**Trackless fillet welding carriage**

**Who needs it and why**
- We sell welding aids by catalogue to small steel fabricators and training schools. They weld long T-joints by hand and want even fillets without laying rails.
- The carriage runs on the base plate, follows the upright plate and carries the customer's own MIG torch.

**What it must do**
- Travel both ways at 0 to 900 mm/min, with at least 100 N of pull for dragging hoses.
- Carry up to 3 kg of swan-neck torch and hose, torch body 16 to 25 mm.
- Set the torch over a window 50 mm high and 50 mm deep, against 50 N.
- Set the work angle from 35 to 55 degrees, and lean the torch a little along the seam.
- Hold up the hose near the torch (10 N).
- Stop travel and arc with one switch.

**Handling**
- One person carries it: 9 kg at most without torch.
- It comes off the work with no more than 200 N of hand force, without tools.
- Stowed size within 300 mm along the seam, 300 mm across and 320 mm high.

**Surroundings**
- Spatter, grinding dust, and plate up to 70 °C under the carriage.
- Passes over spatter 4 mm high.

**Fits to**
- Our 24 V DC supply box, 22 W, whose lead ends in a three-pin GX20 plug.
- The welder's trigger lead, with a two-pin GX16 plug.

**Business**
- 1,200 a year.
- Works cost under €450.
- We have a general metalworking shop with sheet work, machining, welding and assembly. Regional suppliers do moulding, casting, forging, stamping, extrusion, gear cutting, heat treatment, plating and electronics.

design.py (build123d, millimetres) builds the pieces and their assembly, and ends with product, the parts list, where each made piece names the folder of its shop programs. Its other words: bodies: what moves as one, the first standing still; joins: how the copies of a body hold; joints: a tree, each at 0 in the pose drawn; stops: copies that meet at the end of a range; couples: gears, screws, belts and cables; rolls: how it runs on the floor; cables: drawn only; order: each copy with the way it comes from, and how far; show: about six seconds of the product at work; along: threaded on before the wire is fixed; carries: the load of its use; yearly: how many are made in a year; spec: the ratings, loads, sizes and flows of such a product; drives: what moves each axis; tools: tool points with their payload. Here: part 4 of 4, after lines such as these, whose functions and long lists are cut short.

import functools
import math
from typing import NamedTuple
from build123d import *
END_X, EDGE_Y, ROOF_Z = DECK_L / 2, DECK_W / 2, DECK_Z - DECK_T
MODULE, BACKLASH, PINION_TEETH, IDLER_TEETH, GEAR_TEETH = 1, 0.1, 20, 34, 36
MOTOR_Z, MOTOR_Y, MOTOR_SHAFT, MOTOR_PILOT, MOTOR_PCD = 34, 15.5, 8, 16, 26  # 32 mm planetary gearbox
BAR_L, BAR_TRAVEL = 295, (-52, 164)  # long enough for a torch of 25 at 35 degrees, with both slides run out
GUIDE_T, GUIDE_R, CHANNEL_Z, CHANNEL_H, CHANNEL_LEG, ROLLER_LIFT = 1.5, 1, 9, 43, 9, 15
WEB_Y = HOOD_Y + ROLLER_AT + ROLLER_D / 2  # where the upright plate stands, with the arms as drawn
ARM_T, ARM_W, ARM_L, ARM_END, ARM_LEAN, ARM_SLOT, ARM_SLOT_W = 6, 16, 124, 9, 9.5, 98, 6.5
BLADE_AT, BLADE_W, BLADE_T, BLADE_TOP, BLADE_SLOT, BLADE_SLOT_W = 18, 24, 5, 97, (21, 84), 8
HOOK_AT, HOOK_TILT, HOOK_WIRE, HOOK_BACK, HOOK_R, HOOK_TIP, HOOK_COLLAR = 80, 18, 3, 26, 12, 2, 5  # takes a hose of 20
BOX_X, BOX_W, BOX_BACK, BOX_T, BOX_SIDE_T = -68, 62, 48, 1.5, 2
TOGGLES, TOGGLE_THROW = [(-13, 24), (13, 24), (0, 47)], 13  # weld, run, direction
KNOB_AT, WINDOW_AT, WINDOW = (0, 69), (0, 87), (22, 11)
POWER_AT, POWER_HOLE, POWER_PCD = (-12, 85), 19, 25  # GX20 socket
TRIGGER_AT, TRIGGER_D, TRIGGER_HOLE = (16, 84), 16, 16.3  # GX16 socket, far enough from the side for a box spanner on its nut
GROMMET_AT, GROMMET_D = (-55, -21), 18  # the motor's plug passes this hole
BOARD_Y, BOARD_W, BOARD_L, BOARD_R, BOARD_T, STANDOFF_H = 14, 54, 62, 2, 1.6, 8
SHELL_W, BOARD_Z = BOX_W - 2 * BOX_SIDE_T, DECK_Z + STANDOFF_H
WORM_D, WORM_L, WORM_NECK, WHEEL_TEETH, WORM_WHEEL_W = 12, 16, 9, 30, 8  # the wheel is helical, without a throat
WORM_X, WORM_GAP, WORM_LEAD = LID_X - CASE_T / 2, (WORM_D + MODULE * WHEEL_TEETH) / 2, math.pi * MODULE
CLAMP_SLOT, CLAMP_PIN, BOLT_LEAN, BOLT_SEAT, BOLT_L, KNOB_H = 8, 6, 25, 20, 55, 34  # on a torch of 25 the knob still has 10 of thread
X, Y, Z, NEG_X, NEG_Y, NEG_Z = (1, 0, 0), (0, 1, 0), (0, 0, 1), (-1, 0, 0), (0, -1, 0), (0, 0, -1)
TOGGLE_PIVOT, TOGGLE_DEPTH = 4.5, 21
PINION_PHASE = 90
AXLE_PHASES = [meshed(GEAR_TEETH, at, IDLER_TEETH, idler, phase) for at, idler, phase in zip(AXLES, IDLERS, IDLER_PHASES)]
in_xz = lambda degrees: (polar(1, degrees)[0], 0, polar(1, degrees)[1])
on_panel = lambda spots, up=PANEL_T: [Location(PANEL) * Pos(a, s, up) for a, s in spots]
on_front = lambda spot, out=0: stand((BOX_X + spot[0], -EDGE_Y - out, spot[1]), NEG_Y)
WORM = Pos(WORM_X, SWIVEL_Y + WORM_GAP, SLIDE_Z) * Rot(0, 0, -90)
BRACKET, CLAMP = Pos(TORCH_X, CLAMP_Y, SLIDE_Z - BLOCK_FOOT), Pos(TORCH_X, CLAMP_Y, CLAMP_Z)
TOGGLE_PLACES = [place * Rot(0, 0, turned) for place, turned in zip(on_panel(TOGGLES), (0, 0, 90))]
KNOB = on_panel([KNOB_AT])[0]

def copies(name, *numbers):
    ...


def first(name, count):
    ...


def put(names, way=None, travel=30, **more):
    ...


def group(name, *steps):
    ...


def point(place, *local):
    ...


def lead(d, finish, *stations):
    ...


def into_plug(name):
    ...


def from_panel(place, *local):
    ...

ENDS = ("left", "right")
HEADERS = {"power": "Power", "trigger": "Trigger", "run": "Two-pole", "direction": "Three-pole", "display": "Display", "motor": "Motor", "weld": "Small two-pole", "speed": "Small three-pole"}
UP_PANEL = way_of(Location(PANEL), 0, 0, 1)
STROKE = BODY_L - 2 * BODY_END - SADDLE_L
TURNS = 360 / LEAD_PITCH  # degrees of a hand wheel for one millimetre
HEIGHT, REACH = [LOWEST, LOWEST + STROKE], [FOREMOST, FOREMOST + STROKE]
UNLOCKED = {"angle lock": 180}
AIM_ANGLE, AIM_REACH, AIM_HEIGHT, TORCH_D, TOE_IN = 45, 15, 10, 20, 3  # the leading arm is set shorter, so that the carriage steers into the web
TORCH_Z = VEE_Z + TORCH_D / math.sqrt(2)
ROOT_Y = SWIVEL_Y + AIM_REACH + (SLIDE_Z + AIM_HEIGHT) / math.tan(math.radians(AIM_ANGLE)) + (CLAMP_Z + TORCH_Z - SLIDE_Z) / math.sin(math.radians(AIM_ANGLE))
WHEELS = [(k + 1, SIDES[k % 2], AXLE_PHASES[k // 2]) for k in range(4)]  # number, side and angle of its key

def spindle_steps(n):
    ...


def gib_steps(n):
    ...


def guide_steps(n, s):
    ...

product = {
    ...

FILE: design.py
    "stops": [
        *[{"joint": "height", "at": v, "between": ["Saddle-1", end]} for v, end in zip(HEIGHT, ("Column-1", "Lead screw washer-1"))],
        *[{"joint": "reach", "at": v, "between": [end, "Saddle-1"]} for v, end in zip(REACH, ("Cross body-1", "Lead screw washer-2"))],
        *[{"joint": f"{end} guide", "at": v, "between": [f"Guide bar-{n}", f"Wing screw-{2 * n - (v > 0)}"]} for n, end in enumerate(ENDS, 1) for v in BAR_TRAVEL],
        *[{"joint": f"{end} roller height", "at": v, "between": [f"Guide channel-{n}", f"Channel screw-{n}"]} for n, end in enumerate(ENDS, 1) for v in (0, ROLLER_LIFT)],
        *[{"joint": "arm length", "at": v, "between": ["Cable arm-1", "Arm stud-1"]} for v in (0, ARM_SLOT)],
        *[{"joint": "hook", "at": v - HOOK_AT, "between": ["Hook stud-1", "Hook arm-1"]} for v in BLADE_SLOT],
        *[{"joint": "lead angle", "at": v, "between": ["Clamp body-1", "Stop pin-1"]} for v in (-10, 10)],
        {"joint": "jaw", "at": 0, "between": ["Clamp jaw-1", "Clamp body-1"]},
    ],
    "couples": [
        {"follows": "left idler", "drive": "travel", "ratio": -GEAR_TEETH / IDLER_TEETH, "between": ["Idler gear-1", "Axle gear-1"]},
        {"follows": "motor", "drive": "left idler", "ratio": -IDLER_TEETH / PINION_TEETH, "between": ["Pinion-1", "Idler gear-1"]},
        {"follows": "right idler", "drive": "motor", "ratio": -PINION_TEETH / IDLER_TEETH, "between": ["Idler gear-2", "Pinion-1"]},
        {"follows": "second axle", "drive": "right idler", "ratio": -IDLER_TEETH / GEAR_TEETH, "between": ["Axle gear-2", "Idler gear-2"]},
        {"follows": "height", "drive": "height wheel", "ratio": 1 / TURNS, "between": ["Saddle-1", "Lead screw-1"]},
        {"follows": "reach", "drive": "reach wheel", "ratio": 1 / TURNS, "between": ["Saddle-1", "Lead screw-2"]},
        {"follows": "work angle", "drive": "angle wheel", "ratio": 1 / WHEEL_TEETH, "between": ["Worm wheel-1", "Worm-1"]},
    ],
    "rolls": {"along": [1, 0, 0], "wheels": [["travel", "Tyre-1"], ["travel", "Tyre-2"], ["second axle", "Tyre-3"], ["second axle", "Tyre-4"]], "driven_by": "travel"},
    # 3 N m of the gearbox x 36 / 20 x 0.92 gives 4.9 N m on the axles; less gaskets and rolling, a pull of 155 N. The board's current limit sets the peak.
    # The gearing holds the carriage without a brake.
    "drives": [{"joint": "travel", "by": ["Gearmotor-1", "Gearmotor shaft-1"], "rated": 4.9, "peak": 9, "speed": 32.8, "brake": False}],
    "tools": [{"on": "Clamp body-1", "at": point(CLAMP, 0, 0, TORCH_Z), "payload_kg": 3}],
    # Rails: 24 V 0.9 A (22 W, 1 A fuse) from the separate supply through the GX20 socket and the power lead; the same, switched by the run toggle, for the
    # H-bridge and the relay, so that stopping cuts travel and arc; 5 V 75 mA from the board's regulator.
    # Motor (0.36 A at 3 N m, limited to 0.58 A): DRV8871, two cores of the motor cable. Encoder: 5 V and two inputs of the controller, the other four cores. No brake, no fan.
    # Welder's trigger (to 125 V): the relay's open contact with its snubber, 3 clear of all other copper, then trigger lead and GX16 socket.
    # Weld and direction toggles (pulled up and filtered), potentiometer and display: controller pins, a lead each. A suppressor diode guards the 24 V inlet.
    "cables": [
        lead(4, "black rubber", ((0, MOTOR_Y - 66, MOTOR_Z + 18), Y), ((0, -28, MOTOR_Z + 18), Y), ((-15, -13, 51), NEG_X), ((-37, -19, 45), (-1, -0.2, 0)),
             ((*GROMMET_AT, ROOF_Z - 0.5), Z), ((*GROMMET_AT, 87), Z), ((-65, -14.7, 101), (-1, 0.48, 0)), into_plug("motor")),
        lead(2.5, "red plastic", (point(on_front(POWER_AT), 4, 0, -13), Y), ((-72, -33, 91), (0.3, 1, 0.6)), ((-66, -21, 102), (0.4, 1, 0.3)), into_plug("power")),
        lead(2, "white plastic", (point(on_front(TRIGGER_AT), 3.25, 0, -11), Y), ((-45, -30, 91), (0, 1, 0.7)), ((-46, -9, 103), (-0.2, 1, 0)), into_plug("trigger")),
        lead(2, "yellow plastic", from_panel(TOGGLE_PLACES[0], 0, 8, -TOGGLE_DEPTH), ((-87, -12, 96), (-0.3, 1, 0)), into_plug("weld")),
        lead(2, "red plastic", from_panel(TOGGLE_PLACES[1], 0, 8, -TOGGLE_DEPTH), ((-53, -16, 96), (0.2, 0.7, -1)), into_plug("run")),
        lead(2, "blue plastic", from_panel(TOGGLE_PLACES[2], 0, 8, -TOGGLE_DEPTH), ((-78, 15, 99), Y), into_plug("direction")),
        lead(2, "green plastic", from_panel(KNOB, 0, 10, -5.5), into_plug("speed")),
        lead(2.5, "grey plastic", from_panel(on_panel([WINDOW_AT])[0], 10, 0, -10), into_plug("display")),
    ],
    "order": [
        put("Back wall-1"), put(copies("Wall dowel", 3, 4), Z),
        *[put([f"Bearing outer ring-{n}", f"Bearing inner ring-{n}"], NEG_Y) for n in (2, 4)],
        put(first("Idler pin", 2), NEG_Y), put(first("Idler gear", 2), NEG_Y),
        group("drive unit", put(["Gearmotor-1", "Gearmotor shaft-1"]), put("Motor plate-1", Y), put(first("Motor screw", 4), Y), put("Pinion key-1", in_xz(PINION_PHASE), 10),
              put("Pinion-1", Y), put("Pinion screw-1", in_xz(PINION_PHASE + 180))),
        put("@drive unit", NEG_Y), *[put(first(name, 2), NEG_Y, 90) for name in ("Idler washer", "Idler lock washer", "Idler screw")],
        *[step for n, phase in enumerate(AXLE_PHASES, 1) for step in (
            group(f"axle {n}", put(f"Axle-{n}"), put(f"Gear key-{n}", in_xz(phase), 10), put(f"Axle gear-{n}", Y, 45)), put(f"@axle {n}", NEG_Y, 120))],
        *[put([f"Bearing outer ring-{n}", f"Bearing inner ring-{n}"], NEG_Y, 40) for n in (1, 3)], group("front wall", put("Front wall-1"), put(copies("Wall dowel", 1, 2), Z)), put("@front wall", NEG_Y, 40),
        group("deck", put("Deck-1"), put(first("Handle nut", 2), NEG_X)), put("@deck", Z, 60), put(copies("Wall screw", 1, 2, 3, 4), NEG_X), put(copies("Wall screw", 5, 6, 7, 8), X),
        put("Motor casing-1", NEG_Y), put("Casing screw-1", Z), put("Ear screw-1", NEG_Z, 50),
        put("End handle-1", X), put(first("Handle washer", 2), X, 50), put(first("Handle screw", 2), X, 50),
        put(["Left magnet yoke-1", "Right magnet yoke-1"], NEG_Z, 40), put(first("Yoke screw", 4), NEG_Y, 45), *[put(c, NEG_Z) for c in first("Magnet", 4)],
        put("Bottom cover-1", NEG_Z), put(copies("Cover screw", 1, 2), NEG_X), put(copies("Cover screw", 3, 4), X, 50),
        *[step for n, side, phase in WHEELS for out in [(0, side, 0)] for step in (
            put(f"Wheel spacer-{n}", out), put(f"Axle gasket-{n}", out), put(f"Wheel key-{n}", path=[[4 * v for v in in_xz(phase)], [0, 25 * side, 0]]),
            group(f"wheel {n}", put(f"Hub-{n}"), put(f"Tyre-{n}", out)), put(f"@wheel {n}", out), put(f"Wheel washer-{n}", out), put(f"Wheel nut-{n}", out))],
        group("shield", put("Heat shield-1"), put("Shield pocket-1", NEG_Y)), put("@shield", Y, 40), put(first("Shield screw", 4), Y),
        put("Rating plate-1", Z), put(first("Drive rivet", 4), Z),
        group("panel frame", put("Panel frame-1"), put(first("Panel standoff", 4), [-v for v in UP_PANEL], 10)),
        group("box", put("Box shell-1"), put(first("Standoff", 4), NEG_Z), put("@panel frame", Z), put("Box outer side-1", NEG_X), put("Box inner side-1", X)),
        put("@box", Z), put(first("Box screw", 4), Z, 100), put("Grommet-1", Z, 100),
        put("Power socket-1", NEG_Y), put(first("Socket screw", 3), NEG_Y), put("Socket cap-1", NEG_Y), put("Trigger socket-1", NEG_Y),
        put("Socket nut-1", path=[[0, 20, 0], [-10, 0, 0], [0, 0, 80]]),
        group("board", put("Control board-1"), put([f"{name} header-1" for name in HEADERS.values()], Z)),
        put("@board", turn={"at": [BOX_X - BOARD_W / 2, BOARD_Y, BOARD_Z], "axis": NEG_Y, "angle": 25}, path=[[3, 0, 5], [0, -19, 0], [0, 0, 80]]),  # tilted, it passes the panel frame
        put(first("Board screw", 4), Z, 80), put([f"{name} plug-1" for name in HEADERS.values()], path=[[0, 0, 20], [0, -10, 0], [0, 0, 60]]),
        group("panel", put("Panel-1"), *[put([f"Toggle switch-{n}", f"Toggle boot-{n}", f"Toggle lever-{n}"], [-v for v in UP_PANEL]) for n in (1, 2, 3)], put(first("Toggle nut", 3), UP_PANEL),
              put(["Potentiometer-1", "Potentiometer shaft-1"], [-v for v in UP_PANEL]), put("Potentiometer nut-1", UP_PANEL), put("Speed knob-1", UP_PANEL), put("Speed display-1", [-v for v in UP_PANEL])),
        put("Panel gasket-1", UP_PANEL), put("@panel", UP_PANEL, 50), put(first("Panel washer", 4), UP_PANEL), put(first("Panel screw", 4), UP_PANEL),
        put("Slide base-1", Z), put(first("Base screw", 3), Z),
        group("worm box", put("Worm case-1"), put("Worm washer-1", NEG_Z, 40), put("Swivel washer-1", X), put("Worm wheel-1", X, 50), put("Worm-1", NEG_Z, 60, lead=WORM_LEAD, at=point(WORM)),
              *spindle_steps(3), put(first("Lid dowel", 2), X), put("Worm lid-1", X), put("Lock pad-1", Y), put("Lock screw-1", Y)),
        group("cross slide", put("Cross body-1"), put("Gib-2", X), put("Saddle-1", X), put(copies("Guide rod", 3, 4), NEG_Y, 90), *gib_steps(2),
              put("Lead screw washer-2", X), put("Lead screw-2", Y, 105), *spindle_steps(2)),
        group("slides", put("Column-1"), put("Gib-1", NEG_X), put("@cross slide", NEG_X), put(copies("Guide rod", 1, 2), Z, 90), *gib_steps(1),
              put("Lead screw washer-1", NEG_X), put("Lead screw-1", NEG_Z, 125), *spindle_steps(1), put("@worm box", NEG_X), put(first("Pad screw", 4), NEG_X, 40)),
        group("torch holder", put("Swivel block-1"), put("Torch bracket-1", NEG_Z), put(first("Bracket washer", 2), NEG_Z), put(first("Bracket screw", 2), NEG_Z),
              put(["Insulating sleeve-1", "Stop pin-1"], Z), put("Clamp body-1", Z), put("Lead pinch washer-1", NEG_Y), put("Lead pinch screw-1", NEG_Y, 50),
              put("Clamp jaw-1", Z), put("Clamp pin-2", Y), put("Eye bolt-1", in_xz(180), 40), put("Clamp pin-1", Y),
              put("Knob washer-1", in_xz(90 + BOLT_LEAN), 35), put("Clamp knob-1", in_xz(90 + BOLT_LEAN), 35)),
        group("slide stack", put("@slides"), put("@torch holder", NEG_X), put("Block pinch screw-1", Z)),
        put("Post-1", Z), put(first("Post washer", 2), Z), put(first("Post screw", 2), Z),
        put("@slide stack", Z, 100), put("Base pinch screw-1", X),
        group("grip", put("Grip stud-1"), put("Grip-1", X)), put("@grip", X), put("Grip washer-1", NEG_X), put("Grip nut-1", NEG_X), put("Arm stud-1", NEG_X), put("Friction washer-1", X),
        group("hook", put("Hook stud-1"), put("Hook-1", Y)),
        group("cable support", put("Cable arm-1"), put("Elbow screw-1", NEG_X, 55), *[put(name, X, 50) for name in ("Friction washer-2", "Elbow spacer-1", "Friction washer-3", "Hook arm-1")],
              put("Elbow washer-1", X), put("Elbow wing nut-1", X)),
        put("@cable support", path=[[20, 0, 0], [0, -80, 0]]), put("Arm washer-1", X), put("Arm wing nut-1", X),
        put("@hook", path=[[0, 18, 0], [0, 0, 40]]), put("Hook knob-1", NEG_Y),
        *guide_steps(1, -1), *guide_steps(2, 1),
    ],
    "show": [
        {"move": {"left guide": ROOT_Y - WEB_Y + TOE_IN / 2, "right guide": ROOT_Y - WEB_Y - TOE_IN / 2, "cable arm": 80, "elbow nut": 180, **UNLOCKED,
                  "height wheel": TURNS * 38, "reach wheel": TURNS * 35}, "seconds": 1.5},
        {"move": {"angle wheel": AIM_ANGLE * WHEEL_TEETH, "cable elbow": 60, "lead angle": 5}, "seconds": 1.2},
        {"move": {"elbow nut": 0, "angle lock": 0, "height wheel": TURNS * AIM_HEIGHT, "reach wheel": TURNS * AIM_REACH, "direction toggle": TOGGLE_THROW, "speed knob": -60}, "seconds": 1},
        {"move": {"weld toggle": -2 * TOGGLE_THROW, "run toggle": 2 * TOGGLE_THROW}, "seconds": 0.3},
        {"move": {"travel": 420}, "seconds": 2.5, "steady": True},
    ],
    "carries": [{"on": ["Clamp body-1"], "newtons": 30}, {"on": ["Hook-1"], "newtons": 10}],  # the torch; its hanging hose
    "spec": {
        "size": [275, None, 250], "grams": 8000, "volts": 24, "watts": 22,
        "work": [{"drive": f"{axis} wheel", "by": "finger", "out": axis, "travel": STROKE, "newtons": 50} for axis in ("height", "reach")],
        "loads": [{"on": "End handle-1", "newtons": 200, "way": Z}, {"on": "Grip-1", "newtons": 380, "way": Z}],  # tipped, or pulled straight off: magnets, weight and torch
    },
}
